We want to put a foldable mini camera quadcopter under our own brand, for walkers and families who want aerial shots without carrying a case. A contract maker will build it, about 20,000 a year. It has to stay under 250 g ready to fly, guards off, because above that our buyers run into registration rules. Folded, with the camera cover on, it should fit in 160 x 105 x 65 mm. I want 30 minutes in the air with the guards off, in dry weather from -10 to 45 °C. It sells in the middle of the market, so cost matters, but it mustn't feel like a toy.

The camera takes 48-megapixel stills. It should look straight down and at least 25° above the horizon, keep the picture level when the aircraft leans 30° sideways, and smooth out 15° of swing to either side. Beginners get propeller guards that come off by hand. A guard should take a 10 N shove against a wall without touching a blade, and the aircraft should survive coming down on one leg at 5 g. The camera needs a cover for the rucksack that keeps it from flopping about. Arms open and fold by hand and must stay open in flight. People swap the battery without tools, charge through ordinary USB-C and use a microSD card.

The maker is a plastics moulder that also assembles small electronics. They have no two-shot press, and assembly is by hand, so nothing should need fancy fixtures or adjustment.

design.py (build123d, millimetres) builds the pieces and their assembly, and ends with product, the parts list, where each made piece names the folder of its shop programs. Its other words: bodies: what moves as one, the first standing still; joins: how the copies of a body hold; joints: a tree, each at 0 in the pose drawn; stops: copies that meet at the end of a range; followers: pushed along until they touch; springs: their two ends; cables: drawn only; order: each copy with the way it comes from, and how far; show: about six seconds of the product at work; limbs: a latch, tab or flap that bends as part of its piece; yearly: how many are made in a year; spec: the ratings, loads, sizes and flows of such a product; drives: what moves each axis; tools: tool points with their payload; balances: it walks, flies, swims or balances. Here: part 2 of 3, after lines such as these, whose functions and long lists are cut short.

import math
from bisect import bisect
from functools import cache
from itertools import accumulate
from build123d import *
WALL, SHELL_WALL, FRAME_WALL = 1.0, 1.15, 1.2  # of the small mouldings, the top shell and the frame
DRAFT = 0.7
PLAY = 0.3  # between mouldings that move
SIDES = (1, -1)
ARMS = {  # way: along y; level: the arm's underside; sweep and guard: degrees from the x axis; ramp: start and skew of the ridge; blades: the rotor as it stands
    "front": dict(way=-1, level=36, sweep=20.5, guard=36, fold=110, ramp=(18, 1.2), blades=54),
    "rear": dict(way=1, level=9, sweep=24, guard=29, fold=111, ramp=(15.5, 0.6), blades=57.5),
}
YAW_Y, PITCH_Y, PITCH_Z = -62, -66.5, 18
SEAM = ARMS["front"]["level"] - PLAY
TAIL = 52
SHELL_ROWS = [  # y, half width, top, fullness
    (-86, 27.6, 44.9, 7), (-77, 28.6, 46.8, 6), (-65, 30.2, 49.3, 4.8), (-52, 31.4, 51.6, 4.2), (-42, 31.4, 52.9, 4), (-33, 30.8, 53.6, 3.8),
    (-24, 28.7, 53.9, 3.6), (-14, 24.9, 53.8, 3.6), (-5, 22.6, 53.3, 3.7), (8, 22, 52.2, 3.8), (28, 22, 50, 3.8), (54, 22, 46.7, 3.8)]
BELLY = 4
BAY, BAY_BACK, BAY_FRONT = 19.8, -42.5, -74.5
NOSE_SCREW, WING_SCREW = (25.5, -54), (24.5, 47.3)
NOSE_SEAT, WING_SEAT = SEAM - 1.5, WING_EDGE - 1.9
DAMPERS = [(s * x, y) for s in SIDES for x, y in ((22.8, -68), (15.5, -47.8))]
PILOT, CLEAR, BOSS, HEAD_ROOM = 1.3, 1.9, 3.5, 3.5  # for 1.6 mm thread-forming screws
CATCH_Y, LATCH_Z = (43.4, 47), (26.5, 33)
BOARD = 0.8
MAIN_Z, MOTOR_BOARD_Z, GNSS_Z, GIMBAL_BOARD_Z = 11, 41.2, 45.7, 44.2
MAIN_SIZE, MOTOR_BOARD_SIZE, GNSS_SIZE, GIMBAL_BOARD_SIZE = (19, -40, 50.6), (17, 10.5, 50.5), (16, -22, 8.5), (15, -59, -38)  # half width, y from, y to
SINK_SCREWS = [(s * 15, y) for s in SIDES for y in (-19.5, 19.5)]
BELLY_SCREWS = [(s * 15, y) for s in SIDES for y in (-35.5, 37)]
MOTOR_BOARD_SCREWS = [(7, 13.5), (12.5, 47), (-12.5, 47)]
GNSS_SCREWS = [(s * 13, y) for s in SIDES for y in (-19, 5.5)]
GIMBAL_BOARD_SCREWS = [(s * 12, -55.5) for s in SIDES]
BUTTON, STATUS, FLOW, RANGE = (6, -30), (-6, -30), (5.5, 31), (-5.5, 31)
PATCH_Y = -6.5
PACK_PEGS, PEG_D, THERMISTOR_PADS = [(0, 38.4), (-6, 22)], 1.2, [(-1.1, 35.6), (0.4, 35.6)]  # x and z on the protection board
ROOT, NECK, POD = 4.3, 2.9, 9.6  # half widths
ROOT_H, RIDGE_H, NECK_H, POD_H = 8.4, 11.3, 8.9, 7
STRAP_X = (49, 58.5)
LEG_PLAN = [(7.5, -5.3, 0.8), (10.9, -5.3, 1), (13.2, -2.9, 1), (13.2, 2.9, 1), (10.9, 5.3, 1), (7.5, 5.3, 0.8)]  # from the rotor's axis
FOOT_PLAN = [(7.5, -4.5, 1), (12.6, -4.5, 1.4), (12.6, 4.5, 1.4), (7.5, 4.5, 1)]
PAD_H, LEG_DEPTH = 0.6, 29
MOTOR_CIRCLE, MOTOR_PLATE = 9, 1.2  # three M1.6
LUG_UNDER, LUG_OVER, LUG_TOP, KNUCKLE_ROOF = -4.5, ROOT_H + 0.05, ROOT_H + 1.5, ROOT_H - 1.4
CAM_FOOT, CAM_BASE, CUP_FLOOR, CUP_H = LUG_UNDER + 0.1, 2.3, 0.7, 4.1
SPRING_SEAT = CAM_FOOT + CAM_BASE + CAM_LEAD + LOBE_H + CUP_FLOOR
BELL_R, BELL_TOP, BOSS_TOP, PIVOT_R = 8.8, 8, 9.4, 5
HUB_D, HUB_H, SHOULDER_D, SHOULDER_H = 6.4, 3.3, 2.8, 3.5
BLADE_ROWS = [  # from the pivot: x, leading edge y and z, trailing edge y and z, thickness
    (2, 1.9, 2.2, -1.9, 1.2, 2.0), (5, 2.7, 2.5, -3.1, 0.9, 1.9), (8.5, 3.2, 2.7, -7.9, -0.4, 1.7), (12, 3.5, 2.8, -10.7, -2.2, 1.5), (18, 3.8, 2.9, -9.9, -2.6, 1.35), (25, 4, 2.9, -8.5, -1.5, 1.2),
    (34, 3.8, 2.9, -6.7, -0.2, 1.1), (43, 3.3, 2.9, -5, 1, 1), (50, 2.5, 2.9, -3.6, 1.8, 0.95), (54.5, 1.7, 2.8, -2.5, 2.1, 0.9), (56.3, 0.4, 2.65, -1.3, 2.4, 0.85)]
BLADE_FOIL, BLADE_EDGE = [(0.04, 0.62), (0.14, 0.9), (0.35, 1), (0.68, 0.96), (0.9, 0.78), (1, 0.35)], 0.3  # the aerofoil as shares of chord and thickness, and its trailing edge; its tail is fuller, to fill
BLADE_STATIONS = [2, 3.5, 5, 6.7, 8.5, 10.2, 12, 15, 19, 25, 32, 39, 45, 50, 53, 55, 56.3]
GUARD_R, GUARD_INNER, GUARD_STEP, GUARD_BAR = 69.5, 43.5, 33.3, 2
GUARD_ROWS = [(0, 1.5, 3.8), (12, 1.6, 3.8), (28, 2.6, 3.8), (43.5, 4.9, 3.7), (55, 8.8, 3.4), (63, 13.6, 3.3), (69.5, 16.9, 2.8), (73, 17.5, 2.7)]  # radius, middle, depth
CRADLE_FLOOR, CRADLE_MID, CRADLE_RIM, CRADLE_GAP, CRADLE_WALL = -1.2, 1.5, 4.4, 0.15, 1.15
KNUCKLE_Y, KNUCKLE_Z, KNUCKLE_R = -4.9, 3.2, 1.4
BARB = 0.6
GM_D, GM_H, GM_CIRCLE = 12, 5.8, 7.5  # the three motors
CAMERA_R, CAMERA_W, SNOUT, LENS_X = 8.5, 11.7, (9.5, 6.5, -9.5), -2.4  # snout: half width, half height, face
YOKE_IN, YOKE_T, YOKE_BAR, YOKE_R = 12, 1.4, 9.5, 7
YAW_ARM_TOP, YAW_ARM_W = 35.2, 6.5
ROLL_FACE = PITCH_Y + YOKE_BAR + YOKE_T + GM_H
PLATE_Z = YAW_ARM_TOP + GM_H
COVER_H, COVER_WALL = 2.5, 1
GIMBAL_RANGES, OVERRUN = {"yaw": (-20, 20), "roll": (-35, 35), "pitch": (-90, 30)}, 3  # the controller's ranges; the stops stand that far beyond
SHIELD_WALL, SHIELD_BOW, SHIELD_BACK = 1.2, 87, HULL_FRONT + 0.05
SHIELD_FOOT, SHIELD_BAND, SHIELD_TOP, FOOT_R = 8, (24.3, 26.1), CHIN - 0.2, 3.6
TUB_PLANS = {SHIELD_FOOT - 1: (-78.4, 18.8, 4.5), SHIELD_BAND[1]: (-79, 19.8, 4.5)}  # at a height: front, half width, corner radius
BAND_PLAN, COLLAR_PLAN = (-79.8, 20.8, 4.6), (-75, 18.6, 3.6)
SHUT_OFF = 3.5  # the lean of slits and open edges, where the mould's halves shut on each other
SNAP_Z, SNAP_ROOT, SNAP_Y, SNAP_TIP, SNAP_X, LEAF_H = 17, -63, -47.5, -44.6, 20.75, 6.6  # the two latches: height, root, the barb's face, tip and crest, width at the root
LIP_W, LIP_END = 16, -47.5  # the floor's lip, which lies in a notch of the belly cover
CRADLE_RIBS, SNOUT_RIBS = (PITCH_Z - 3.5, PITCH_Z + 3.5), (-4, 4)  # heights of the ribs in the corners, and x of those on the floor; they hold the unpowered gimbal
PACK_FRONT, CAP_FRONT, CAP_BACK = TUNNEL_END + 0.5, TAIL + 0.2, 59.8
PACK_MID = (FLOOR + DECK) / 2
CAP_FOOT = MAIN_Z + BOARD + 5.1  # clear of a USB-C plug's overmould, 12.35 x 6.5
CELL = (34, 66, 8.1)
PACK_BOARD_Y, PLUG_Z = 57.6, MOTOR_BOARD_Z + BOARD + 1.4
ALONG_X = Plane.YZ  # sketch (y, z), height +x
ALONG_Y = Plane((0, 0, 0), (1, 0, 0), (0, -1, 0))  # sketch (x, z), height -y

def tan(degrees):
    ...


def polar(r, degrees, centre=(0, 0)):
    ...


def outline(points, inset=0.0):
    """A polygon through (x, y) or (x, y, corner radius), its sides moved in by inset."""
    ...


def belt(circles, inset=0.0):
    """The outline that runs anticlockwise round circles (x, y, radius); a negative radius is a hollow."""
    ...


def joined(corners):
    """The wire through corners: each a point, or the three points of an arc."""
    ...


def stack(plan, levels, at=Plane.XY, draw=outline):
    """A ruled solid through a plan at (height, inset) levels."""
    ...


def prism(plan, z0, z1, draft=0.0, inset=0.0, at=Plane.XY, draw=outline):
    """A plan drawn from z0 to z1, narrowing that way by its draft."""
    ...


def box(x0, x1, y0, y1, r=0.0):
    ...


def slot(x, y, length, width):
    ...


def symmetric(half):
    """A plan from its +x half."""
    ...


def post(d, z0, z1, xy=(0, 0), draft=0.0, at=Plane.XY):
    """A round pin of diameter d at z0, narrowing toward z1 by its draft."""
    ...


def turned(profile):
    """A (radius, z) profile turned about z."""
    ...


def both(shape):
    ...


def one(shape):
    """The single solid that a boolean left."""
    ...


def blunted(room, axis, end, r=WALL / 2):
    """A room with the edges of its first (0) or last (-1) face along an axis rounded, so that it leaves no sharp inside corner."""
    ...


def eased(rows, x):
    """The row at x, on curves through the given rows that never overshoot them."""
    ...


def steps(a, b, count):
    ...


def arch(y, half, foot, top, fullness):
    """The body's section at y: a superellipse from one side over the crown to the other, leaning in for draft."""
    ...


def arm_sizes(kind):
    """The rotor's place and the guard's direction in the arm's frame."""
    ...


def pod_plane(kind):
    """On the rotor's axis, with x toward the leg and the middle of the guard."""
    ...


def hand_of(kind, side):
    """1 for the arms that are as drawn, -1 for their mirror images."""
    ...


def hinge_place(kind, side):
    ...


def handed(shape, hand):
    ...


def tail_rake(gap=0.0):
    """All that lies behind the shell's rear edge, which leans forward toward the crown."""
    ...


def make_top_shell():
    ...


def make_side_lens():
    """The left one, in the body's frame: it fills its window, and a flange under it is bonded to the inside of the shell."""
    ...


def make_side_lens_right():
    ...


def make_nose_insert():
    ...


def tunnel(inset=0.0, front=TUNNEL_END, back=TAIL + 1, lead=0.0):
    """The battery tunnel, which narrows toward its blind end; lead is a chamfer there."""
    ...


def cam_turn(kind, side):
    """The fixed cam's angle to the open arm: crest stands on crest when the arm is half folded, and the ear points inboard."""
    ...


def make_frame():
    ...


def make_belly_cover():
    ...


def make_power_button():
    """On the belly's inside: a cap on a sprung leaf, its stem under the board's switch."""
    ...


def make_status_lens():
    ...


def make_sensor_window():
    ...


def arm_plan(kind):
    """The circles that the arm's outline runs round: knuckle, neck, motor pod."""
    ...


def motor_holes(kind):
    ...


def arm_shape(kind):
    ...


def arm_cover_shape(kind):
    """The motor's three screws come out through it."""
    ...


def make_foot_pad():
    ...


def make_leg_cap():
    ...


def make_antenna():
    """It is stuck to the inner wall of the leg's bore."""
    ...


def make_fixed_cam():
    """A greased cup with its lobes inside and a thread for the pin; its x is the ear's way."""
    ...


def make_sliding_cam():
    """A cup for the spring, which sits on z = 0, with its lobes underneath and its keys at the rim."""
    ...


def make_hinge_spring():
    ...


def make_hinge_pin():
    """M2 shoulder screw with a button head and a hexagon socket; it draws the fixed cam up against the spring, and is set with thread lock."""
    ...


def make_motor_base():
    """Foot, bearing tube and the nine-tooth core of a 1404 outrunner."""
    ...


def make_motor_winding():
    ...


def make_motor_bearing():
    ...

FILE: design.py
@cache
def make_motor_bell():
    """Bell with four spokes, two blade bosses, shaft and twelve magnets."""
    with BuildPart() as bell:
        add(turned([(8.05, 1.3), (BELL_R, 1.3), (BELL_R, 6.3), (BELL_R - 0.15, 6.45), (BELL_R, 6.6), (BELL_R, BELL_TOP - 0.5), (BELL_R - 0.5, BELL_TOP), (7.6, BELL_TOP), (7.6, 6.8), (8.05, 6.8)]))
        with BuildSketch(Plane.XY.offset(6.8)):
            Rectangle(15.6, 2.4)
            Rectangle(1.3, 15.6)
            Circle(2.3)
        extrude(amount=BELL_TOP - 6.8)
        add([post(4.2, 6.8, BOSS_TOP, (s * PIVOT_R, 0)) for s in SIDES])
        add([post(d, z, BOSS_TOP, (s * PIVOT_R, 0)) for s in SIDES for d, z in ((2, 6.8), (2.1, BOSS_TOP - 0.5))], mode=Mode.SUBTRACT)
        add(turned([(0, 0.3), (1.5, 0.3), (1.5, 0.85), (1, 0.85), (1, 6.25), (1.5, 6.25), (1.5, 7), (0, 7)]))
        with BuildSketch(Plane.XY.offset(2.4)):
            with PolarLocations(7.65, 12):
                Rectangle(0.9, 3.2)
        extrude(amount=3.8)
    return bell.part


def blade_line(row, t):
    """The point of a blade's camber line at t, from the leading to the trailing edge."""
    x, y0, z0, y1, z1, _ = row
    return Vector(x, y0 + (y1 - y0) * t, z0 + (z1 - z0) * t + 0.22 * (y0 - y1 - 1.7) * t * (1 - t))


@cache
def blade_shape():
    """The anticlockwise blade: its leading edge is toward +y."""
    sections, spread = [], [math.sqrt(t) for t, _ in BLADE_FOIL]
    for row in (eased(BLADE_ROWS, x) for x in BLADE_STATIONS):
        upper, lower = ([blade_line(row, t) + Vector(0, 0, s * max(row[5] * k, BLADE_EDGE) / 2) for t, k in BLADE_FOIL] for s in SIDES)
        skin = Edge.make_spline([*upper[::-1], blade_line(row, 0), *lower], parameters=[1 - t for t in spread[::-1]] + [1] + [1 + t for t in spread])
        sections.append(Wire([skin, Edge.make_line(lower[-1], upper[-1])]))
    foil, bead = Solid.make_loft(sections), (post(5.6, -3, 6, (6, -0.9)) - post(4.4, -3, 6, (6, -0.9))) & prism(box(6.2, 10, -5, 5), -3, 6)
    with BuildPart() as blade:
        add([foil, bead & foil.moved(Location((0, 0, 0.2)))])
        add(turned([(0, 0), (HUB_D / 2 - 0.3, 0), (HUB_D / 2 - 0.05, 0.25), (HUB_D / 2, 1.6), (HUB_D / 2 - 0.05, HUB_H + 0.4), (HUB_D / 2 - 0.3, HUB_H + 0.65), (2.35, HUB_H + 0.65), (2.3, HUB_H), (0, HUB_H)]))
        add(post(SHOULDER_D + 0.15, -1, 6), mode=Mode.SUBTRACT)
    return blade.part


BLADE_HEAD, BLADE_THREAD = (4.3, 1.1), 2.6


@cache
def make_blade_screw():
    """M2 shoulder screw with a 1.5 hexagon socket; its origin is the shoulder."""
    (d, h), r = BLADE_HEAD, SHOULDER_D / 2
    with BuildPart() as screw:
        with BuildSketch(Plane.XZ):
            Polygon((0, -BLADE_THREAD), (0.8, -BLADE_THREAD), (1, 0.2 - BLADE_THREAD), (1, 0), (r, 0), (r, SHOULDER_H), (d / 2, SHOULDER_H), (d / 2, SHOULDER_H + h - 0.3), (d / 2 - 0.3, SHOULDER_H + h), (0, SHOULDER_H + h), align=None)
        revolve(axis=Axis.Z)
        with BuildSketch(Plane.XY.offset(SHOULDER_H + h)):
            RegularPolygon(0.75, 6, major_radius=False)
        extrude(amount=-1.1, mode=Mode.SUBTRACT)
    return screw.part


def guard_curve(share):
    """The guard's dish in its (radius, z) section: 0 its middle, 0.5 its top, -0.5 its underside."""
    return [(r, 0, middle + share * depth) for r, middle, depth in (eased(GUARD_ROWS, r) for r in steps(4, 73, 12))]


def sector(r0, r1, a0, a1, bar, round_):
    """A sector's face between two radii and two spokes, which lie bar outside it, with round corners."""
    end = lambda r, a, s: polar(r, a + s * math.degrees(math.asin(bar / r)))
    inner = [end(r0, a1, -1), polar(r0, (a0 + a1) / 2), end(r0, a0, 1)]
    face = Face(joined([[Vector(*p) for p in arc] for arc in ([end(r1, a0, 1), polar(r1, (a0 + a1) / 2), end(r1, a1, -1)], inner)]))
    for corner, r in zip((end(r1, a0, 1), end(r1, a1, -1), inner[0], inner[2]), round_):
        if r:
            face = face.fillet_2d(r, [face.vertices().sort_by_distance((*corner, 0))[0]])
    return face


@cache
def guard_fan():
    """Two arcs, two end spokes and three ribs, of which the middle one runs on to the hub."""
    top, under, half, span = guard_curve(0.5), guard_curve(-0.5), GUARD_BAR / 2, 2 * GUARD_STEP
    section = Wire([Edge.make_spline(top), Edge.make_line(top[-1], under[-1]), Edge.make_spline(under[::-1]), Edge.make_line(under[0], top[0])])
    windows = [sector(GUARD_INNER + half, GUARD_R - 1.15, k * GUARD_STEP, (k + 1) * GUARD_STEP, half, (3 if k == -2 else 1.4, 3 if k == 1 else 1.4, 1.8, 1.8)) for k in range(-2, 2)]
    windows += [sector(11.5, GUARD_INNER - half, k * span, (k + 1) * span, half, (2.4, 2.4, 1.2, 1.2)) for k in (-1, 0)]
    plan = sector(7, GUARD_R + 1.15, -span, span, -half, (5.2, 5.2, 1, 1)).cut(*windows)
    with BuildPart() as fan:
        revolve(Face(section).rotate(Axis.Z, -90), Axis.Z, 180)
        extrude(plan.moved(Location((0, 0, -5))), 30, dir=(0, 0, 1), mode=Mode.INTERSECT)
        fillet([e for f in fan.faces() if abs(f.normal_at().Z) > 0.5 for e in f.edges()], 0.6)
    return fan.part


def knuckles(odd):
    """The x spans of the strap hinge's five knuckles: the guard has the even ones, the strap the odd."""
    x = steps(*STRAP_X, 5)
    return [(x[k] + 0.08 * (k > 0), x[k + 1] - 0.08 * (k < 4)) for k in range(odd, 5, 2)]


def cradle(kind, grow, levels):
    """Neck, pod and leg of the arm, grown all round, through (height, inset) levels."""
    levels = [(z, inset - grow) for z, inset in levels]
    return one(stack(arm_plan(kind), levels, draw=belt) + stack(LEG_PLAN if kind == "front" else FOOT_PLAN, levels, pod_plane(kind)))


def cradle_room(kind):
    leg = prism(LEG_PLAN if kind == "front" else FOOT_PLAN, -3, 0.5, inset=0.05 - CRADLE_GAP, at=pod_plane(kind))
    return [cradle(kind, CRADLE_GAP, [(0, 0), (8, -8 * tan(DRAFT))]), leg]


STRAP_PIN = 1


def strap_pin_hole(d):
    return post(d, STRAP_X[0] - 12, STRAP_X[1], (KNUCKLE_Y, KNUCKLE_Z), at=ALONG_X)


@cache
def guard_shape(kind):
    wall, middle = NECK + CRADLE_GAP + CRADLE_WALL, sum(STRAP_X) / 2
    with BuildPart() as guard:
        add(cradle(kind, CRADLE_GAP + CRADLE_WALL, [(CRADLE_FLOOR, 0.4), (CRADLE_FLOOR + 0.5, 0.03), (CRADLE_MID, 0), (CRADLE_RIM, 0.05)]) & prism(box(STRAP_X[0], 120, -30, 30), -5, 9))
        add(guard_fan().moved(pod_plane(kind).location))
        add(prism(box(STRAP_X[0] - 1, STRAP_X[1] + 0.1, -7, -2), CRADLE_MID, 9), mode=Mode.SUBTRACT)
        post_plan = [(-3.2, 0), (-3.2, KNUCKLE_Z + KNUCKLE_R, 1.3), (KNUCKLE_Y - KNUCKLE_R, KNUCKLE_Z + KNUCKLE_R, KNUCKLE_R), (KNUCKLE_Y - KNUCKLE_R - 0.03, CRADLE_MID), (KNUCKLE_Y - 0.6, 0)]
        add([prism(post_plan, a, b, at=ALONG_X) for a, b in knuckles(0)])
        add(prism([(wall - 0.3, CRADLE_MID), (wall + BARB + 0.1, CRADLE_MID), (wall + BARB + 0.1, CRADLE_MID + 0.4), (wall - 0.3, CRADLE_MID + 2)], middle - 2.4, middle + 2.4, at=ALONG_X))
        add([*cradle_room(kind), strap_pin_hole(STRAP_PIN)], mode=Mode.SUBTRACT)
    return guard.part


CATCH_IN = NECK + CRADLE_GAP + CRADLE_WALL + 0.1


def strap_window():
    middle = sum(STRAP_X) / 2
    return prism(box(middle - 2.7, middle + 2.7, CRADLE_MID - 0.15, CRADLE_MID + 2), -CATCH_IN + 0.5, -14, at=ALONG_Y)


@cache
def strap_shape():
    top, side = NECK_H + 0.02, -NECK - 0.35
    section = [(side - WALL - 0.1, 4.9), (side - WALL, top + WALL, 1.6), (CATCH_IN + WALL - 0.1, top + WALL, 1.9), (CATCH_IN + WALL + 0.05, -0.4, 0.3), (CATCH_IN + 0.45, -0.4),
               (CATCH_IN + 0.02, 0.4), (CATCH_IN - 0.1, top, 0.9), (side + 0.05, top, 0.6), (side, 4.9)]
    eye = [(KNUCKLE_Y, KNUCKLE_Z, KNUCKLE_R), (side - 0.6, 5.6, 0.52)]
    with BuildPart() as strap:
        add(prism(section, *STRAP_X, at=ALONG_X))
        add([prism(eye, a, b, at=ALONG_X, draw=belt) for a, b in knuckles(1)])
        add(prism(box(*STRAP_X, -9, 9), -0.5, 11, 0.55), mode=Mode.INTERSECT)
        add([strap_window(), strap_pin_hole(STRAP_PIN + 0.1)], mode=Mode.SUBTRACT)
    return strap.part


@cache
def make_strap_pin():
    """The knurl at its tail bites into the guard's first knuckle."""
    with BuildPart() as pin:
        Cylinder(STRAP_PIN / 2, 9, align=(Align.CENTER, Align.CENTER, Align.MIN))
        chamfer(pin.edges().filter_by(GeomType.CIRCLE), 0.1)
        with BuildSketch(Plane.XY.offset(0.1)):
            Polygon(*(polar(STRAP_PIN / 2 + (0.07 if k % 2 else -0.03), 15 * k) for k in range(24)), align=None)
        extrude(amount=1.3)
    return pin.part


def make_front_left_arm():
    return handed(arm_shape("front"), hand_of("front", 1))


def make_front_right_arm():
    return handed(arm_shape("front"), hand_of("front", -1))


def make_rear_left_arm():
    return handed(arm_shape("rear"), hand_of("rear", 1))


def make_rear_right_arm():
    return handed(arm_shape("rear"), hand_of("rear", -1))


def make_front_left_arm_cover():
    return handed(arm_cover_shape("front"), hand_of("front", 1))


def make_front_right_arm_cover():
    return handed(arm_cover_shape("front"), hand_of("front", -1))


def make_rear_left_arm_cover():
    return handed(arm_cover_shape("rear"), hand_of("rear", 1))


def make_rear_right_arm_cover():
    return handed(arm_cover_shape("rear"), hand_of("rear", -1))


def make_front_left_guard():
    return handed(guard_shape("front"), hand_of("front", 1))


def make_front_right_guard():
    return handed(guard_shape("front"), hand_of("front", -1))


def make_rear_left_guard():
    return handed(guard_shape("rear"), hand_of("rear", 1))


def make_rear_right_guard():
    return handed(guard_shape("rear"), hand_of("rear", -1))


def make_strap_a():
    return handed(strap_shape(), 1)


def make_strap_b():
    return handed(strap_shape(), -1)


def make_blade_ccw():
    return handed(blade_shape(), 1)


def make_blade_cw():
    return handed(blade_shape(), -1)


# ---------------------------------------------------------------- gimbal and camera; the camera's and the yoke's origin is where roll and pitch cross

GM_HOLES = [(s * GM_CIRCLE / 2, 0) for s in SIDES]
GM_PLATE, GM_SHAFT, GM_BORE = 1.6, 4, 3.2  # the bore passes a lead's plug, 2.2 x 1.1, lengthwise beside three other leads
LEAD_HOLE = 3.6


@cache
def make_gimbal_stator():
    with BuildPart() as stator:
        add(turned([(GM_SHAFT / 2 + 0.05, 0), (GM_D / 2, 0), (GM_D / 2, GM_PLATE), (2.9, GM_PLATE), (2.9, 2.2), (4.5, 2.2), (4.5, 3.9), (GM_SHAFT / 2 + 0.05, 3.9)]))
        add([post(1.6, 0, GM_PLATE, xy) for xy in GM_HOLES], mode=Mode.SUBTRACT)
    return stator.part


@cache
def make_gimbal_rotor():
    """The bell with its magnet ring and hollow shaft."""
    under = GM_H - GM_PLATE
    with BuildPart() as rotor:
        add(turned([(GM_BORE / 2, 0.2), (GM_SHAFT / 2, 0.2), (GM_SHAFT / 2, under), (4.7, under), (4.7, 1.8), (GM_D / 2, 1.8), (GM_D / 2, GM_H), (GM_BORE / 2, GM_H)]))
        add([post(1.6, under, GM_H, xy) for xy in GM_HOLES], mode=Mode.SUBTRACT)
    return rotor.part


@cache
def make_gimbal_screw():
    with BuildPart() as screw:
        Cylinder(1.4, 0.5, align=(Align.CENTER, Align.CENTER, Align.MIN))
        Cylinder(0.8, 3, align=(Align.CENTER, Align.CENTER, Align.MAX))
        with BuildSketch(Plane.XY.offset(0.5)):
            Rectangle(1.5, 0.35)
            Rectangle(0.35, 1.5)
        extrude(amount=-0.4, mode=Mode.SUBTRACT)
    return screw.part


IDLER_ID, IDLER_OD, IDLER_W = 5, 8, 2  # ball bearing MR85
PITCH_LUG, PITCH_LUG_Y = (-12.3, -10.4, 1.9, 4.1), 6.4  # on the yoke: x and z from and to, and its tip


def camera_side(way, inset):
    """The half barrel that lies toward that way in y, with its ends drafted."""
    barrel = turned([(0, inset - CAMERA_W - 0.2), (CAMERA_R - inset, inset - CAMERA_W - 0.2, 1.6 - inset), (CAMERA_R - inset, CAMERA_W + 0.2 - inset, 1.6 - inset), (0, CAMERA_W + 0.2 - inset)])
    return barrel.rotate(Axis.X, -90 * way + 90).rotate(Axis.Y, 90) & prism(box(-CAMERA_W, CAMERA_W, -12, 12), 0, -way * 9, DRAFT, inset, ALONG_Y)


def snout(inset):
    w, h, face = SNOUT
    return prism(box(-w, w, -h, h, 3), -face - inset, 0.5 - inset / 2, -1.5, inset, ALONG_Y)


def camera_half(way):
    """A half of the housing, with half seats for the pitch motor's bell and the idler bearing."""
    outer, room, bell = camera_side(way, 0), camera_side(way, WALL), YOKE_IN - GM_H
    if way < 0:
        outer, room = one(outer + snout(0)), one(room + snout(WALL))
    ribs = [prism(box(a, b, -10, 10), 0, -way * 10, -0.5, at=ALONG_Y) for a, b in ((bell - 1.3, bell - 0.1), (bell + 1.3, bell + 2.5), (-CAMERA_W - 1, -CAMERA_W + 2.8))]
    with BuildPart() as half:
        add(outer)
        add(room.cut(*ribs), mode=Mode.SUBTRACT)
        bores = ((GM_D + 0.06, bell, bell + 3), (GM_D + 0.6, bell + 3, CAMERA_W + 1), (4, bell - 2, bell), (IDLER_OD + 0.04, -CAMERA_W - 1, IDLER_W - CAMERA_W), (IDLER_OD - 1.2, IDLER_W - CAMERA_W, 3.2 - CAMERA_W))
        add([post(d, a, b, at=ALONG_X) for d, a, b in bores], mode=Mode.SUBTRACT)
    return half.part


@cache
def make_camera_front():
    w, h, face = SNOUT
    with BuildPart() as front:
        add(camera_half(-1))
        add(prism(box(-w, w, -h, h, 3), -face, 0.5 - face, 2, at=ALONG_Y) - prism(box(-w, w, -h, h, 3), -face, 0.6 - face, -2, 0.85, ALONG_Y))  # the rim round the glass
        add(post(7.4, -face + 0.2, -face - 1.2, (LENS_X, 0), at=ALONG_Y), mode=Mode.SUBTRACT)
    return front.part


def pitch_notch():
    """The arc in the barrel's end that the yoke's lug runs in; its ends are the pitch stops."""
    (low, high), (_, x, under, over) = GIMBAL_RANGES["pitch"], PITCH_LUG
    ring = turned([(PITCH_LUG_Y - 0.3, -13), (10, -13), (10, x + 0.6), (PITCH_LUG_Y - 0.3, x + 0.3)]).rotate(Axis.Y, 90)
    ends = [prism(box(-20, 20, -20, 20), z, way * 20).rotate(Axis.X, angle) for z, way, angle in ((under, 1, low - OVERRUN), (over, -1, high + OVERRUN))]
    return ring & ends[0] & ends[1]


@cache
def make_camera_back():
    with BuildPart() as back:
        add(camera_half(1))
        add(pitch_notch(), mode=Mode.SUBTRACT)
    return back.part


@cache
def make_camera_glass():
    w, h, face = SNOUT
    with BuildPart() as glass:
        with BuildSketch(ALONG_Y.offset(-face)):
            RectangleRounded(2 * w - 1.8, 2 * h - 1.8, 2.1)
        extrude(amount=0.4)
    return glass.part


@cache
def make_camera_module():
    face = -SNOUT[2]
    with BuildPart() as module:
        add(turned([(0, 0), (4.3, 0), (4.3, face - WALL - 1), (4.1, face - WALL), (3.67, face - WALL), (3.67, face - 0.05), (2.9, face - 0.05), (2.2, face - 0.7), (1.5, face - 0.7), (0, face - 0.3)]).moved(ALONG_Y.location))
        with BuildSketch(ALONG_Y):
            RectangleRounded(10.5, 10.5, 0.8)
        extrude(amount=-4.2)
    return module.part


@cache
def make_idler_bearing():
    with BuildPart() as bearing:
        with BuildSketch():
            Circle(IDLER_OD / 2)
            Circle(3.15, mode=Mode.SUBTRACT)
        extrude(amount=IDLER_W)
    return bearing.part


@cache
def make_idler_ring():
    with BuildPart() as ring:
        with BuildSketch():
            Circle(3.1)
            Circle(IDLER_ID / 2, mode=Mode.SUBTRACT)
        extrude(amount=IDLER_W)
    return ring.part


IDLER_HOLE, IDLER_FLOAT = 5.5, 0.3
IDLER = dict(flange=6.5, rim=0.3, seat=IDLER_HOLE + 0.03, neck=YOKE_IN + YOKE_T - CAMERA_W - IDLER_FLOAT, journal=IDLER_ID - 0.04, length=YOKE_IN + YOKE_T - CAMERA_W + IDLER_W + 0.2, bore=GM_BORE)


@cache
def make_idler_pin():
    """Pressed into the yoke from outside; hollow for the camera's lead. The bearing floats on it until its retaining compound has set."""
    flange, rim, seat, neck, journal, length, bore = IDLER.values()
    with BuildPart() as pin:
        with BuildSketch(Plane.XZ):
            Polygon((bore / 2, -rim), (flange / 2, -rim), (flange / 2, 0), (seat / 2, 0), (seat / 2, neck - 0.15), (seat / 2 - 0.15, neck), (journal / 2, neck),
                    (journal / 2, length - 0.3), (journal / 2 - 0.3, length), (bore / 2, length), align=None)
        revolve(axis=Axis.Z)
    return pin.part


YOKE_OUT, YOKE_BACK, YOKE_FILLET = YOKE_IN + YOKE_T, YOKE_BAR + YOKE_T, 1
YOKE_SLOT = (9.8, GM_BORE / 2)  # half length and half width of the leads' way in the bar
BAR_HOLES = [(1.8, xy[::-1]) for xy in GM_HOLES]
PITCH_HOLES = [(GM_BORE, (0, 0)), (2.7, (GM_CIRCLE / 2, 0)), *((2, xy[::-1]) for xy in GM_HOLES)]  # two leads, and two screws with room for the motor to centre on the idler
YOKE_TAIL = (YOKE_BACK + 2, 4.4)  # the arms taper from their eyes to this circle
PITCH_COVER_PLAN = [(0, 0, YOKE_R), (5.4, -2.7, 2.6), (5.4, 2.7, 2.6)]
YAW_COVER_PLAN = [(0, 0, GM_D / 2 + 0.35), (3.2, 11.5, 3), (-3.2, 11.5, 3)]


def yoke_fork(stock):
    """The inside of the fork, with stock on the motor's arm; the idler's arm stays as cast."""
    return [(YOKE_IN - stock / 2, -9), (YOKE_IN - 2.5 * stock, YOKE_BAR, YOKE_FILLET), (0.1 - YOKE_IN, YOKE_BAR, YOKE_FILLET), (-YOKE_IN - 0.25, -9)]


def yoke_side(inset=0):
    return prism([(0, 0, YOKE_R - inset), (YOKE_TAIL[0], 0, YOKE_TAIL[1] - inset)], -15, 15, at=ALONG_X, draw=belt)


def yoke_blank(stock):
    """The yoke without its holes."""
    plan = [(YOKE_OUT, YOKE_BACK, 2.4), (YOKE_OUT, -9), *yoke_fork(stock), (-YOKE_OUT, -9), (-YOKE_OUT, YOKE_BACK, 2.4)]
    with BuildPart() as yoke:
        add(prism(plan, -8, 8) & yoke_side())
        add(post(GM_D + 0.4, -YOKE_BAR, -YOKE_BACK, draft=2, at=ALONG_Y))
        add(prism(box(*PITCH_LUG), -PITCH_LUG_Y, -YOKE_BAR - 0.2, -1, at=ALONG_Y))
        add(prism(slot(0, 0, 2 * YOKE_SLOT[0], 2 * YOKE_SLOT[1]), -YOKE_BAR, -YOKE_BACK, -2, at=ALONG_Y), mode=Mode.SUBTRACT)
    return yoke.part


@cache
def make_roll_yoke():
    with BuildPart() as yoke:
        add(yoke_blank(0))
        add([post(d, -9, -12, xy, at=ALONG_Y) for d, xy in BAR_HOLES], mode=Mode.SUBTRACT)
        add([post(d, 11.5, 14, xy, at=ALONG_X) for d, xy in PITCH_HOLES] + [post(IDLER_HOLE, -11.5, -14, at=ALONG_X)], mode=Mode.SUBTRACT)
    return yoke.part


@cache
def make_pitch_cover():
    """It lies on the yoke's outer face; x runs toward the yoke's bar."""
    plan = PITCH_COVER_PLAN
    with BuildPart() as cover:
        add(stack(plan, [(0, 0), (COVER_H - 0.5, 0.05), (COVER_H, 0.55)], draw=belt))
        add([prism(plan, 0, COVER_H - COVER_WALL, 2, COVER_WALL, draw=belt), prism(box(5, 9, -1.5, 1.5), 0, COVER_H - COVER_WALL, 2)], mode=Mode.SUBTRACT)
    return cover.part


YAW_BACK, YAW_UNDER, YAW_WIRE_Z, ROLL_SEAT_TOP = ROLL_FACE + 1.6, YAW_ARM_TOP - YOKE_T, 29, PITCH_Z + GM_D / 2 + 0.5
YAW_HOLES = [(LEAD_HOLE, 0), *((1.8, x) for x, _ in GM_HOLES)]  # diameter and x, under each motor
YAW_WIRE_HOLE = 4.4


def roll_lug():
    """It hangs from the yaw arm on the left, and ends where the top of the yoke's bar meets it."""
    lean, stop = math.asin((YOKE_R - YOKE_TAIL[1]) / YOKE_TAIL[0]), GIMBAL_RANGES["roll"][1] + OVERRUN
    bar = prism(box(-20, 20, 0, 20), -20, (YOKE_R - YOKE_BAR * math.sin(lean)) / math.cos(lean)).rotate(Axis.Y, -stop)
    return (prism(box(4.6, 6.3, YOKE_BAR - 0.1, YOKE_BAR + 2), YAW_UNDER + 0.2 - PITCH_Z, 8, 1) - bar).moved(Location((0, PITCH_Y, PITCH_Z)))


def yaw_blank():
    """The yaw arm as cast, in the body's frame."""
    w = YAW_ARM_W
    side = [(YAW_Y - 9, YAW_ARM_TOP), (YAW_BACK, YAW_ARM_TOP, 2.4), (YAW_BACK, 9), (ROLL_FACE - 0.2, 9), (ROLL_FACE - 0.65, YAW_UNDER, YOKE_FILLET), (YAW_Y - 9, YAW_UNDER)]
    with BuildPart() as arm:
        add(prism(side, -8, 8, at=ALONG_X))
        add(prism([(0, YAW_Y, w - 0.1), (0, YAW_Y + 30, w + 0.8)], 5, 40, draw=belt) + prism(box(-9, 9, YAW_Y + 8, 0), 5, 40), mode=Mode.INTERSECT)
        add(prism([(0, PITCH_Z, GM_D / 2 + 0.1), (0, YAW_ARM_TOP + 4, w + 0.1)], 40, 75, at=ALONG_Y, draw=belt), mode=Mode.INTERSECT)
        add(both(roll_lug()))
        add([post(3.2, -ROLL_FACE - YOKE_T, -YAW_BACK - 1, (x, PITCH_Z), -5, ALONG_Y) for x, _ in GM_HOLES], mode=Mode.SUBTRACT)  # the screws' seats
    return arm.part


@cache
def make_yaw_arm():
    with BuildPart() as arm:
        add(yaw_blank())
        add(prism(box(-9, 9, ROLL_FACE - 1, ROLL_FACE), 5, ROLL_SEAT_TOP), mode=Mode.SUBTRACT)
        add([post(d, 33, 36, (x, YAW_Y)) for d, x in YAW_HOLES], mode=Mode.SUBTRACT)
        add([post(d, -ROLL_FACE + 1, -YAW_BACK - 1, xz, at=ALONG_Y) for d, xz in ((YAW_WIRE_HOLE, (0, YAW_WIRE_Z)), *((d, (x, PITCH_Z)) for d, x in YAW_HOLES))], mode=Mode.SUBTRACT)
    return arm.part


@cache
def make_yaw_cover():
    """It lies on the yaw arm's back; y runs upward from the roll axis."""
    plan = YAW_COVER_PLAN
    with BuildPart() as cover:
        add(stack(plan, [(0, 0), (COVER_H - 0.5, 0.05), (COVER_H, 0.55)], draw=belt))
        add(prism(plan, 0, COVER_H - COVER_WALL, 2, COVER_WALL, draw=belt), mode=Mode.SUBTRACT)
    return cover.part


YAW_PEG, YAW_LEAD_X = 2.4, 8.2


@cache
def make_damper_plate():
    (fx, fy), (rx, ry) = DAMPERS[:2]
    plan = symmetric([(9, -69.5, 3), (fx + 2.8, fy - 3.2, 2.6), (fx + 3.2, fy + 2.2, 2.6), (17.5, -61, 3), (rx + 3, ry + 3, 2.8), (rx - 3.5, ry + 3, 2), (9, -52.5, 2)])
    with BuildPart() as plate:
        add(prism(plan, PLATE_Z, PLATE_Z + 1.2))
        add([post(BOSS, GIMBAL_BOARD_Z, PLATE_Z + 1, xy, -1) for xy in GIMBAL_BOARD_SCREWS])
        peg = Vector(YAW_ARM_W + YAW_PEG / 2, 7).rotate(Axis.Z, -GIMBAL_RANGES["yaw"][1] - OVERRUN)
        add(both(post(YAW_PEG - 0.02, YAW_ARM_TOP - 1, PLATE_Z + 0.5, (peg.X, YAW_Y + peg.Y), -DRAFT)))  # the yaw stops
        holes = [*((d, (x, YAW_Y)) for d, x in YAW_HOLES), (3, (YAW_LEAD_X, YAW_Y)), *((2.8, xy) for xy in DAMPERS), *((PILOT, xy) for xy in GIMBAL_BOARD_SCREWS)]
        add([post(d, PLATE_Z, GIMBAL_BOARD_Z, xy) for d, xy in holes], mode=Mode.SUBTRACT)
    return plate.part


@cache
def make_damper():
    """Shore A 30; four of them carry the gimbal at about 70 Hz, well under the rotors' 160. Its origin is on the frame's seat."""
    h, t = PLATE_Z - SEAM, FRAME_WALL
    with BuildPart() as damper:
        with BuildSketch(Plane.XZ):
            with BuildLine():
                Polyline((2, 0), (1.4, 0), (1.4, -t), (1.9, -t), (1.9, -t - 0.3), (1.1, -t - 1), (0, -t - 1), (0, h + 2.2), (1.1, h + 2.2), (1.9, h + 1.5), (1.9, h + 1.2), (1.4, h + 1.2), (1.4, h), (2, h))
                Spline((2, h), (1.9, h * 0.85), (1, h / 2), (1.9, h * 0.15), (2, 0))
            make_face()
        revolve(axis=Axis.Z)
    return damper.part


def bowed(plan, inset=0.0):
    """A plan of the shield: a bowed front, round corners, and sides that open toward the hull by their draft."""
    front, half, corner = plan
    way, side = Vector(half - corner, -math.sqrt((SHIELD_BOW - corner) ** 2 - (half - corner) ** 2)).normalized(), Vector(*polar(1, -DRAFT))
    hub = Vector(0, front + SHIELD_BOW) + way * (SHIELD_BOW - corner)
    start, middle, end = (hub + out * (corner - inset) for out in (way, (way + side).normalized(), side))
    back = end + Vector(tan(DRAFT), 1) * (BAY_BACK + inset - end.Y)
    flip = lambda p: Vector(-p.X, p.Y)
    return joined([[flip(start), Vector(0, front + inset), start], [start, middle, end], [back], [flip(back)], [flip(end), flip(middle), flip(start)]])


def layer(z0, z1):
    """What lies between two heights at the shield's front; it opens toward the hull by its draft."""
    return prism(box(-30, 30, z0, z1), -BAND_PLAN[0] + 1, -BAY_BACK - 3, -DRAFT, at=ALONG_Y)


def level_edges(shape, end):
    """The edges round a shield body's lowest (0) or highest (-1) face, but for the rearmost."""
    return shape.faces().sort_by(Axis.Z)[end].edges().sort_by(Axis.Y)[:-1]


def shield_tub(inset=0.0):
    """The tub's outside, or the room that lies inset inside it."""
    tub = Solid.make_loft([bowed(plan, inset).moved(Location((0, 0, z))) for z, plan in TUB_PLANS.items()], ruled=True)
    tub = one(tub & layer(SHIELD_FOOT + inset, SHIELD_BAND[1] - (inset or SHIELD_WALL / 2)))
    return tub.fillet(FOOT_R - inset, level_edges(tub, 0))

def shield_collar(inset=0.0, past=0.0):
    """Its top edge falls toward the front."""
    side = [(-85, 22), (-85, SHIELD_TOP + past - (85 + SHIELD_BACK) * tan(SHUT_OFF)), (-35, SHIELD_TOP + past - (35 + SHIELD_BACK) * tan(SHUT_OFF)), (-35, 22)]
    return one(prism(COLLAR_PLAN, SHIELD_BAND[0], 36, inset=inset, draw=bowed) & prism(side, -30, 30, at=ALONG_X))


def behind_shield():
    """All that lies behind the shield's rim, which follows the hull's draft."""
    lean = lambda z: SHIELD_BACK + (SEAM - z) * tan(0.52) - 0.1
    return prism([(lean(-5), -5), (-30, -5), (-30, 45), (lean(45), 45)], -35, 35, at=ALONG_X)


def leaf_edge(way, y, slit=0):
    """The (y, z) of a latch's upper (1) or lower (-1) edge, or with slit of the slit's far side."""
    taper = (y - SNAP_ROOT) * tan(SHUT_OFF)
    return y, SNAP_Z + way * (LEAF_H / 2 + (WALL + taper if slit else -taper))


def latch_slits():
    """They free the left latch's leaf from the tub's side."""
    return [prism([(*leaf_edge(way, SNAP_ROOT), 0.45), leaf_edge(way, BAY_BACK), leaf_edge(way, BAY_BACK, 1), (*leaf_edge(way, SNAP_ROOT, 1), 0.45)], 16, 24, at=ALONG_X) for way in SIDES]


def leaf_zone(end):
    return prism([leaf_edge(way, y) for way, y in ((-1, SNAP_ROOT), (-1, end), (1, end), (1, SNAP_ROOT))], 16, 24, at=ALONG_X)


def gimbal_cradle():
    """Ribs that stand PLAY off the yoke's round ends and the camera's snout; the shoulder is the snout's upper stop."""
    corners = [prism(box(YOKE_OUT - 0.4, 23, z - 0.65, z + 0.65), -PITCH_Y + YOKE_R + 5, -PITCH_Y + 4, DRAFT, at=ALONG_Y) for z in CRADLE_RIBS]
    ends = post(2 * (YOKE_R + PLAY), 0, YOKE_OUT + COVER_H + PLAY, (PITCH_Y, PITCH_Z), at=ALONG_X)
    floor = [prism(box(x - 0.65, x + 0.65, 5, PITCH_Z - SNOUT[1] - PLAY), -PITCH_Y + YOKE_R + 5, -PITCH_Y + 6, DRAFT, at=ALONG_Y) for x in SNOUT_RIBS]
    return [rib & shield_tub(SHIELD_WALL / 2) for rib in (*(half for rib in corners for half in both(rib - ends)), *floor)]


@cache
def make_gimbal_shield():
    """Pinched at its two latches, it draws off forward. Each barb lies 0.7 behind the bay's wall, and lets go at about 4 N."""
    outside = one(shield_tub() + (prism(BAND_PLAN, 20, 30, draw=bowed) & layer(*SHIELD_BAND)) + shield_collar())
    foot = [e for e in outside.edges() if abs(e.center().Z - SHIELD_BAND[1]) < 0.6 and e.distance_to(shield_collar()) < 0.01 and e.center().Y < BAY_BACK - 5 and (e @ 0 - e @ 1).length > 1]
    room = shield_tub(SHIELD_WALL)
    kept = [leaf_zone(SNAP_TIP), prism(box(-LIP_W / 2, LIP_W / 2, SHIELD_FOOT - 0.42, 12), -SHIELD_BACK + 1, -LIP_END, 3, at=ALONG_Y)]
    barb = prism([(18.9, SNAP_Y), (SNAP_X, SNAP_Y), (SNAP_X, SNAP_Y + 0.5), (19.2, SNAP_TIP), (18.9, SNAP_TIP)], 10, 24) & leaf_zone(SNAP_TIP)
    with BuildPart() as shield:
        add(outside.fillet(SHIELD_WALL / 2, foot))
        add([room.fillet(SHIELD_WALL / 2, level_edges(room, -1)), shield_collar(SHIELD_WALL, 2)], mode=Mode.SUBTRACT)
        add(gimbal_cradle())
        add(behind_shield().cut(*both(kept[0]), kept[1]), mode=Mode.SUBTRACT)
        add([half for slit in latch_slits() for half in both(slit)], mode=Mode.SUBTRACT)
        add(both(barb))
    return shield.part


# ---------------------------------------------------------------- battery


def cap_body(wall):
    """The tail, or the room a wall inside it."""
    _, half, top, fullness = eased(SHELL_ROWS, TAIL)
    sections = []
    for y, inset in ((CAP_FRONT - 3 - wall, -0.15), (CAP_FRONT + 2.6, 0.25), (CAP_BACK - 2.4 - wall * 0.3, 0.6), (CAP_BACK - 0.8 - wall * 0.8, 1.2), (CAP_BACK - wall, 2.3 - wall / 2)):
        w, low, r = half - inset - wall, CAP_FOOT + inset + wall, 4.5 - inset - wall
        curve = arch(y, w, SEAM, top - inset - wall, fullness)
        corner = lambda s: [Vector(s * w, y, low + r), Vector(s * (w - r + r * 0.7071), y, low + r - r * 0.7071), Vector(s * (w - r), y, low)]
        left, right = corner(1), corner(-1)
        sections.append(Wire([curve, Edge.make_line(curve @ 1, right[0]), Edge.make_three_point_arc(*right), Edge.make_line(right[2], left[2]), Edge.make_three_point_arc(*left[::-1]), Edge.make_line(left[0], curve @ 0)]))
    return Solid.make_loft(sections, ruled=True)


LATCH_ROOT = CAP_BACK - 1.6


def latch_window():
    return prism(box(CAP_FRONT - 4, LATCH_ROOT, LATCH_Z[0] - 0.8, LATCH_Z[1] + 0.8), 19.4, 36, at=ALONG_X)


@cache
def make_battery_cap():
    """Each side has a sprung tongue with a finger pad and a hook that catches in the frame."""
    z0, z1 = LATCH_Z
    hook = [(19.65, CAP_BACK - 0.6), (19.65, CATCH_Y[1] - 0.05), (20.35, CATCH_Y[1] - 0.1), (20.35, CATCH_Y[1] - 0.7), (19.3, CATCH_Y[0] + 0.5), (18.65, CATCH_Y[0] + 0.5), (18.45, CAP_BACK - 0.6)]
    pad = [(19.3, CAP_FRONT + 0.2), (23.1, CAP_FRONT + 0.3, 0.4), (23, CAP_FRONT + 2.4, 0.6), (19.3, LATCH_ROOT - 1.6)]
    with BuildPart() as cap:
        add(cap_body(0) & tail_rake(CAP_FRONT - TAIL))
        add([blunted(cap_body(WALL), Axis.Y, -1, 0.8), *both(latch_window())], mode=Mode.SUBTRACT)
        add(both(prism([(p[0], p[1]) for p in hook], z0, z1) & prism(box(10, 30, z0, z1), -CAP_BACK, -CATCH_Y[0], 0.6, at=ALONG_Y)))
        add(both(prism(pad, z0 + 0.3, z1 - 0.3)))
        add([half for z in steps(z0 + 1.25, z1 - 1.25, 4) for half in both(prism(box(22.75, 24, CAP_FRONT, LATCH_ROOT), z - 0.2, z + 0.2))], mode=Mode.SUBTRACT)  # the pads' grip ribs
        add([prism(box(s * 11 - 0.5, s * 11 + 0.5, 21, 41), -PACK_BOARD_Y - 0.4, -CAP_BACK + 0.5, at=ALONG_Y) for s in SIDES])  # ribs for the board
        add([post(PEG_D, -CAP_BACK + 0.5, 0.8 - PACK_BOARD_Y, xz, at=ALONG_Y) for xz in PACK_PEGS])  # they locate the board and its socket
    return cap.part


def latch_room():
    """The notch in the case that a tongue bends into; its edges lean for the mould's shut-off."""
    return prism(box(17.3, 25, LATCH_Z[0] - 0.8, LATCH_Z[1] + 0.8), 0.3 - CATCH_Y[0], -CAP_BACK, -3, at=ALONG_Y)


@cache
def make_battery_case():
    with BuildPart() as case:
        add(tunnel(0.2, PACK_FRONT, CAP_FRONT, 0.6))
        add(cap_body(WALL + 0.03) & prism(box(-30, 30, CAP_FRONT, CAP_FRONT + WALL), CAP_FOOT + 4, 60))
        add([blunted(tunnel(1.15, PACK_FRONT + WALL, CAP_BACK), Axis.Y, 0), *both(latch_room()), prism(box(-7.6, 7.6, PLUG_Z - 1.7, 50), -CAP_FRONT + 0.1, -CAP_BACK, at=ALONG_Y)], mode=Mode.SUBTRACT)
    return case.part


@cache
def make_cell():
    with BuildPart() as cell:
        with BuildSketch(Plane.XZ):
            RectangleRounded(CELL[0], CELL[2], 3.4)
        extrude(amount=-CELL[1])
    return cell.part


BLADES_X, BLADE_NETS = steps(-5, 5, 5), ("GND", "GND", "HEAT", "TAP", "VBAT", "VBAT")


@cache
def make_battery_plug():
    """Six pointed blades at 2 mm pitch; its origin is on the motor board's rear edge."""
    with BuildPart() as plug:
        add(prism(box(-6.6, 6.6, -3.6, 1.2), 0, 2.8))
        add([stack(box(x - 0.25, x + 0.25, 0.5, 2.3), [(-1.2, 0), (-4.4, 0), (-5.2, 0.18)], ALONG_Y) for x in BLADES_X])
    return plug.part


@cache
def make_battery_socket():
    """Funnels lead the blades to its sprung contacts from 0.7 off centre."""
    face = CAP_FRONT - MOTOR_BOARD_SIZE[2]
    with BuildPart() as socket:
        add(prism(box(-7.2, 7.2, face, PACK_BOARD_Y - 0.4 - MOTOR_BOARD_SIZE[2]), -0.2, 3))
        for x in BLADES_X:
            rows = [(face, 0.85, 1.45), (face + 0.6, 0.55, 1.2), (face + 1.8, 0.25, 1.2), (5.5, 0.25, 1.2)]  # y, half width, half height
            add(Solid.make_loft([outline(box(x - w, x + w, 1.4 - h, 1.4 + h)).moved(ALONG_Y.offset(-y).location) for y, w, h in rows], ruled=True), mode=Mode.SUBTRACT)
    return socket.part


# ---------------------------------------------------------------- boards and what stands on them


def board_shape(size, screws):
    half, y0, y1 = size
    with BuildPart() as board:
        with BuildSketch():
            with Locations((0, (y0 + y1) / 2)):
                RectangleRounded(2 * half, y1 - y0, 2)
            with Locations(*screws):
                Circle(CLEAR / 2, mode=Mode.SUBTRACT)
        extrude(amount=BOARD)
    return board.part


@cache
def make_main_board():
    return board_shape(MAIN_SIZE, SINK_SCREWS + BELLY_SCREWS)


@cache
def make_motor_board():
    return board_shape(MOTOR_BOARD_SIZE, MOTOR_BOARD_SCREWS)


@cache
def make_satellite_board():
    return board_shape(GNSS_SIZE, GNSS_SCREWS)


@cache
def make_gimbal_board():
    return board_shape(GIMBAL_BOARD_SIZE, GIMBAL_BOARD_SCREWS)


PACK_BOARD_PLAN = symmetric([(16.5, 19.5), (16.5, 40), (9, 44.4)])


@cache
def make_pack_board():
    """Its y is the body's z; its parts face the cells."""
    with BuildPart() as board:
        with BuildSketch():
            Polygon(*PACK_BOARD_PLAN, align=None)
            with Locations(*PACK_PEGS):
                Circle(PEG_D / 2 + 0.05, mode=Mode.SUBTRACT)
        extrude(amount=BOARD)
    return board.part


CHIP, CHIP_H, CHIP_Y = 12, 1.2, 2
PAD_T, PAD_SQUEEZE = 1, 0.25
SINK_W, SINK_RAIL, SINK_FOOT = 34, 3, BELLY + WALL + 0.4


def sink_profile():
    """The extrusion's (y, z) section: a base under the processor, a rail at each end, and fins toward the belly."""
    top, y = MAIN_Z - CHIP_H - PAD_T + PAD_SQUEEZE, SINK_SCREWS[1][1]
    half = [(y - SINK_RAIL, top), (y - SINK_RAIL, MAIN_Z), (y + SINK_RAIL - 0.5, MAIN_Z), (y + SINK_RAIL - 0.5, MAIN_Z - 1.8), (y - SINK_RAIL + 1, MAIN_Z - 1.8), (y - SINK_RAIL + 1, top - 1)]
    for fin in steps(14, 3.5, 3):
        half += [(fin + 0.5, top - 1), (fin + 0.4, SINK_FOOT), (fin - 0.4, SINK_FOOT), (fin - 0.5, top - 1)]
    return symmetric(half + [(0.5, top - 1), (0.4, SINK_FOOT)])


@cache
def make_heat_sink():
    with BuildPart() as sink:
        with BuildSketch(Plane.YZ):
            Polygon(*sink_profile()[::-1], align=None)
        extrude(amount=SINK_W / 2, both=True)
        add([post(CLEAR, 8, 12, xy) for xy in SINK_SCREWS], mode=Mode.SUBTRACT)
    return sink.part


def tile(x, y, z, r=0.3):
    with BuildPart() as part:
        with BuildSketch():
            RectangleRounded(x, y, r)
        extrude(amount=z)
    return part.part


def make_processor():
    return tile(CHIP, CHIP, CHIP_H)


def make_thermal_pad():
    return tile(CHIP, CHIP, PAD_T)


def make_thermistor():
    return tile(3.6, 6, 0.5)


def make_patch_antenna():
    return tile(18, 18, 4, 2)


def make_warning_label():
    return tile(28, 14, 0.1, 1)


def make_flow_camera():
    with BuildPart() as camera:
        add(tile(7, 7, 2))
        add(post(5, 2, 4.4))
    return camera.part


def make_range_sensor():
    with BuildPart() as sensor:
        add(tile(7, 7, 1.5))
        add([post(2.6, 1.5, 4.4, (s * 1.5, 0)) for s in SIDES])
    return sensor.part


def pan_screw(length, point):
    r = 1.5 if point else 1.6
    with BuildPart() as screw:
        with BuildSketch(Plane.XZ):
            Polygon((0, -length), (0.15 if point else 0.6, -length), (0.8, (1.28 if point else 0.2) - length), (0.8, 0), (r, 0), (r, 0.7), (1.05, 1.3), (0, 1.3), align=None)
        revolve(axis=Axis.Z)
        with BuildSketch(Plane.XY.offset(1.3)):
            Rectangle(1.6, 0.4)
            Rectangle(0.4, 1.6)
        extrude(amount=-0.7, mode=Mode.SUBTRACT)
    return screw.part


def make_shell_screw():
    return pan_screw(6, True)


def make_board_screw():
    return pan_screw(4, True)


def make_motor_screw():
    return pan_screw(3, False)


# ---------------------------------------------------------------- where the copies stand

CORNERS = [("front", 1), ("front", -1), ("rear", 1), ("rear", -1)]
NAMES = ["front left", "front right", "rear left", "rear right"]
HINGES = [hinge_place(*corner) for corner in CORNERS]
HANDS = [hand_of(*corner) for corner in CORNERS]  # also the rotors' hands: 1 turns clockwise seen from above
UPSIDE_DOWN = Rot(180, 0, 0)


def in_arm(k, x, y, z):
    """A place on arm k, given in the frame of the arm as drawn."""
    return HINGES[k] * Location((x, HANDS[k] * y, z))


def pod_place(k):
    rotor, way = arm_sizes(CORNERS[k][0])
    return in_arm(k, *rotor, 0) * Rot(0, 0, HANDS[k] * way)


MOTORS = [in_arm(k, *arm_sizes(kind)[0], POD_H) for k, (kind, _) in enumerate(CORNERS)]
BELLS = [Location(motor.position, (0, 0, hand * ARMS[kind]["blades"])) for motor, hand, (kind, _) in zip(MOTORS, HANDS, CORNERS)]
PIVOTS = [bell * Rot(0, 0, turn) * Pos(PIVOT_R, 0, BOSS_TOP) for bell in BELLS for turn in (0, 180)]
CAMERA = Location((0, PITCH_Y, PITCH_Z))
YAW_MOTOR = Location((0, YAW_Y, PLATE_Z)) * UPSIDE_DOWN
ROLL_MOTOR = Location((0, ROLL_FACE, PITCH_Z)) * Rot(90, 0, 0)
ROLL_ROTOR = ROLL_MOTOR * Rot(0, 0, 90)
PITCH_MOTOR = Plane((YOKE_IN, PITCH_Y, PITCH_Z), (0, 0, 1), (-1, 0, 0)).location
IDLER_PLACE = Plane((-CAMERA_W, PITCH_Y, PITCH_Z), (0, 0, 1), (1, 0, 0)).location
GIMBAL_SCREWS = [  # through plate, yaw arm and yoke: into the yaw stator and rotor, the roll stator and rotor, the pitch stator
    motor * Pos(x, 0, z) * Rot(turn, 0, 0)
    for motor, z, turn in ((YAW_MOTOR, -1.2, 180), (YAW_MOTOR, GM_H + YOKE_T, 0), (ROLL_MOTOR, -YOKE_T, 180), (ROLL_ROTOR, GM_H + YOKE_T, 0), (PITCH_MOTOR, -YOKE_T, 180)) for x, _ in GM_HOLES]
PLUG = Location((0, MOTOR_BOARD_SIZE[2], MOTOR_BOARD_Z + BOARD))
CELL_Y = PACK_FRONT + WALL
THERMISTOR = Location((0, CELL_Y + CELL[1] - 3.5, PACK_MID + CELL[2]))

if __name__ == "__main__":
    gimbal_stator, gimbal_rotor = make_gimbal_stator(), make_gimbal_rotor()
    shell_screw, board_screw, motor_screw, gimbal_screw = make_shell_screw(), make_board_screw(), make_motor_screw(), make_gimbal_screw()
    blade_cw, blade_ccw, strap_a, strap_b, antenna = make_blade_cw(), make_blade_ccw(), make_strap_a(), make_strap_b(), make_antenna()
    assembly = Compound(children=[
        Location() * make_frame(),  # Frame-1
        Location() * make_top_shell(),  # Top shell-1
        Location() * make_belly_cover(),  # Belly cover-1
        Location() * make_nose_insert(),  # Nose insert-1
        Location() * make_side_lens(),  # Left side lens-1
        Location() * make_side_lens_right(),  # Right side lens-1
        Location((*BUTTON, BELLY)) * make_power_button(),  # Power button-1
        Location((*STATUS, BELLY)) * make_status_lens(),  # Status lens-1
        Location((0, FLOW[1], BELLY)) * make_sensor_window(),  # Sensor window-1
        HINGES[0] * make_front_left_arm(),  # Front left arm-1
        HINGES[1] * make_front_right_arm(),  # Front right arm-1
        HINGES[2] * make_rear_left_arm(),  # Rear left arm-1
        HINGES[3] * make_rear_right_arm(),  # Rear right arm-1
        HINGES[0] * make_front_left_arm_cover(),  # Front left arm cover-1
        HINGES[1] * make_front_right_arm_cover(),  # Front right arm cover-1
        HINGES[2] * make_rear_left_arm_cover(),  # Rear left arm cover-1
        HINGES[3] * make_rear_right_arm_cover(),  # Rear right arm cover-1
        *[pod_place(k) * Pos(0, 0, -ARMS["front"]["level"]) * make_foot_pad() for k in (0, 1)],  # Foot pad
        *[pod_place(k) * Pos(0, 0, POD_H - 2) * make_leg_cap() for k in (0, 1)],  # Leg cap
        *[pod_place(k) * Pos(9.06, 0, POD_H - LEG_DEPTH) * Rot(0, -0.55, 0) * antenna for k in (0, 1)],  # Antenna
        *[HINGES[k] * Pos(0, 0, CAM_FOOT) * Rot(0, 0, cam_turn(*CORNERS[k])) * make_fixed_cam() for k in range(4)],  # Fixed cam
        *[hinge * Pos(0, 0, SPRING_SEAT) * make_sliding_cam() for hinge in HINGES],  # Sliding cam
        *[hinge * Pos(0, 0, SPRING_SEAT) * make_hinge_spring() for hinge in HINGES],  # Hinge spring
        *[hinge * Pos(0, 0, LUG_TOP) * make_hinge_pin() for hinge in HINGES],  # Hinge pin
        *[motor * make_motor_base() for motor in MOTORS],  # Motor stator
        *[motor * make_motor_winding() for motor in MOTORS],  # Motor winding
        *[motor * Pos(0, 0, z) * make_motor_bearing() for motor in MOTORS for z in (0.9, 4.2)],  # Motor bearing
        *[bell * make_motor_bell() for bell in BELLS],  # Motor bell
        *[in_arm(k, *xy, POD_H - MOTOR_PLATE) * UPSIDE_DOWN * motor_screw for k in range(4) for xy in motor_holes(CORNERS[k][0])],  # Motor screw with thread lock
        *[PIVOTS[k] * Pos(0, 0, 0.05) * blade_cw for k in (0, 1, 6, 7)],  # Propeller blade CW
        *[PIVOTS[k] * Pos(0, 0, 0.05) * blade_ccw for k in (2, 3, 4, 5)],  # Propeller blade CCW
        *[pivot * make_blade_screw() for pivot in PIVOTS],  # Blade screw with thread lock
        HINGES[0] * make_front_left_guard(),  # Front left guard-1
        HINGES[1] * make_front_right_guard(),  # Front right guard-1
        HINGES[2] * make_rear_left_guard(),  # Rear left guard-1
        HINGES[3] * make_rear_right_guard(),  # Rear right guard-1
        *[HINGES[k] * strap_a for k in (0, 3)],  # Guard strap A
        *[HINGES[k] * strap_b for k in (1, 2)],  # Guard strap B
        *[in_arm(k, STRAP_X[0] + 0.25, KNUCKLE_Y, KNUCKLE_Z) * Rot(0, 90, 0) * make_strap_pin() for k in range(4)],  # Strap pin
        Location() * make_damper_plate(),  # Damper plate-1
        *[Location((*xy, SEAM)) * make_damper() for xy in DAMPERS],  # Damper
        YAW_MOTOR * gimbal_stator,  # Yaw stator-1
        YAW_MOTOR * gimbal_rotor,  # Yaw rotor-1
        Location() * make_yaw_arm(),  # Yaw arm-1
        Plane((0, YAW_BACK, PITCH_Z), (-1, 0, 0), (0, 1, 0)).location * make_yaw_cover(),  # Yaw cover-1
        ROLL_MOTOR * gimbal_stator,  # Roll stator-1
        ROLL_ROTOR * gimbal_rotor,  # Roll rotor-1
        CAMERA * make_roll_yoke(),  # Roll yoke-1
        *[Plane((s * YOKE_OUT, PITCH_Y, PITCH_Z), (0, 1, 0), (s, 0, 0)).location * make_pitch_cover() for s in SIDES],  # Pitch cover
        PITCH_MOTOR * gimbal_stator,  # Pitch stator-1
        PITCH_MOTOR * gimbal_rotor,  # Pitch rotor-1
        IDLER_PLACE * make_idler_bearing(),  # Idler bearing outer ring-1
        IDLER_PLACE * make_idler_ring(),  # Idler bearing inner ring-1
        IDLER_PLACE * Pos(0, 0, CAMERA_W - YOKE_OUT) * make_idler_pin(),  # Idler pin-1
        *[place * gimbal_screw for place in GIMBAL_SCREWS],  # Gimbal screw
        CAMERA * make_camera_front(),  # Camera front-1
        CAMERA * make_camera_back(),  # Camera back-1
        CAMERA * make_camera_glass(),  # Camera glass-1
        CAMERA * Pos(LENS_X, 0, 0) * make_camera_module(),  # Camera module-1
        Location() * make_gimbal_shield(),  # Gimbal shield-1
        Location() * make_battery_case(),  # Battery case-1
        Location() * make_battery_cap(),  # Battery cap-1
        *[Location((0, CELL_Y, PACK_MID + s * CELL[2] / 2)) * make_cell() for s in (-1, 1)],  # Battery cell
        THERMISTOR * make_thermistor(),  # Cell thermistor-1
        Location((0, PACK_BOARD_Y + 0.4, 0)) * Rot(90, 0, 0) * make_pack_board(),  # Protection board-1
        PLUG * make_battery_socket(),  # Battery socket-1
        Plane((0, CAP_BACK, 32), (-1, 0, 0), (0, 1, 0)).location * make_warning_label(),  # Warning label-1
        PLUG * make_battery_plug(),  # Battery plug-1
        Location((0, 0, MAIN_Z)) * make_main_board(),  # Main board-1
        Location((0, 0, MOTOR_BOARD_Z)) * make_motor_board(),  # Motor board-1
        Location((0, 0, GNSS_Z)) * make_satellite_board(),  # Satellite board-1
        Location((0, 0, GIMBAL_BOARD_Z)) * make_gimbal_board(),  # Gimbal board-1
        Location((0, PATCH_Y, GNSS_Z + BOARD)) * make_patch_antenna(),  # Patch antenna-1
        Location((0, CHIP_Y, MAIN_Z)) * UPSIDE_DOWN * make_processor(),  # Video processor-1
        Location((0, CHIP_Y, MAIN_Z - CHIP_H)) * UPSIDE_DOWN * make_thermal_pad(),  # Thermal pad-1
        Location() * make_heat_sink(),  # Heat sink-1
        Location((*FLOW, MAIN_Z)) * UPSIDE_DOWN * make_flow_camera(),  # Flow camera-1
        Location((*RANGE, MAIN_Z)) * UPSIDE_DOWN * make_range_sensor(),  # Range sensor-1
        *[Location((s * x, y, z)) * UPSIDE_DOWN * shell_screw for (x, y), z in ((NOSE_SCREW, NOSE_SEAT), (WING_SCREW, WING_SEAT)) for s in SIDES],  # Shell screw
        *[Location((*xy, MAIN_Z - 1.7)) * UPSIDE_DOWN * shell_screw for xy in BELLY_SCREWS],  # Belly screw
        *[Location((*xy, MAIN_Z - 1.8)) * UPSIDE_DOWN * shell_screw for xy in SINK_SCREWS],  # Sink screw
        *[Location((*xy, z + BOARD)) * board_screw for holes, z in ((MOTOR_BOARD_SCREWS, MOTOR_BOARD_Z), (GNSS_SCREWS, GNSS_Z), (GIMBAL_BOARD_SCREWS, GIMBAL_BOARD_Z)) for xy in holes],  # Board screw
    ])
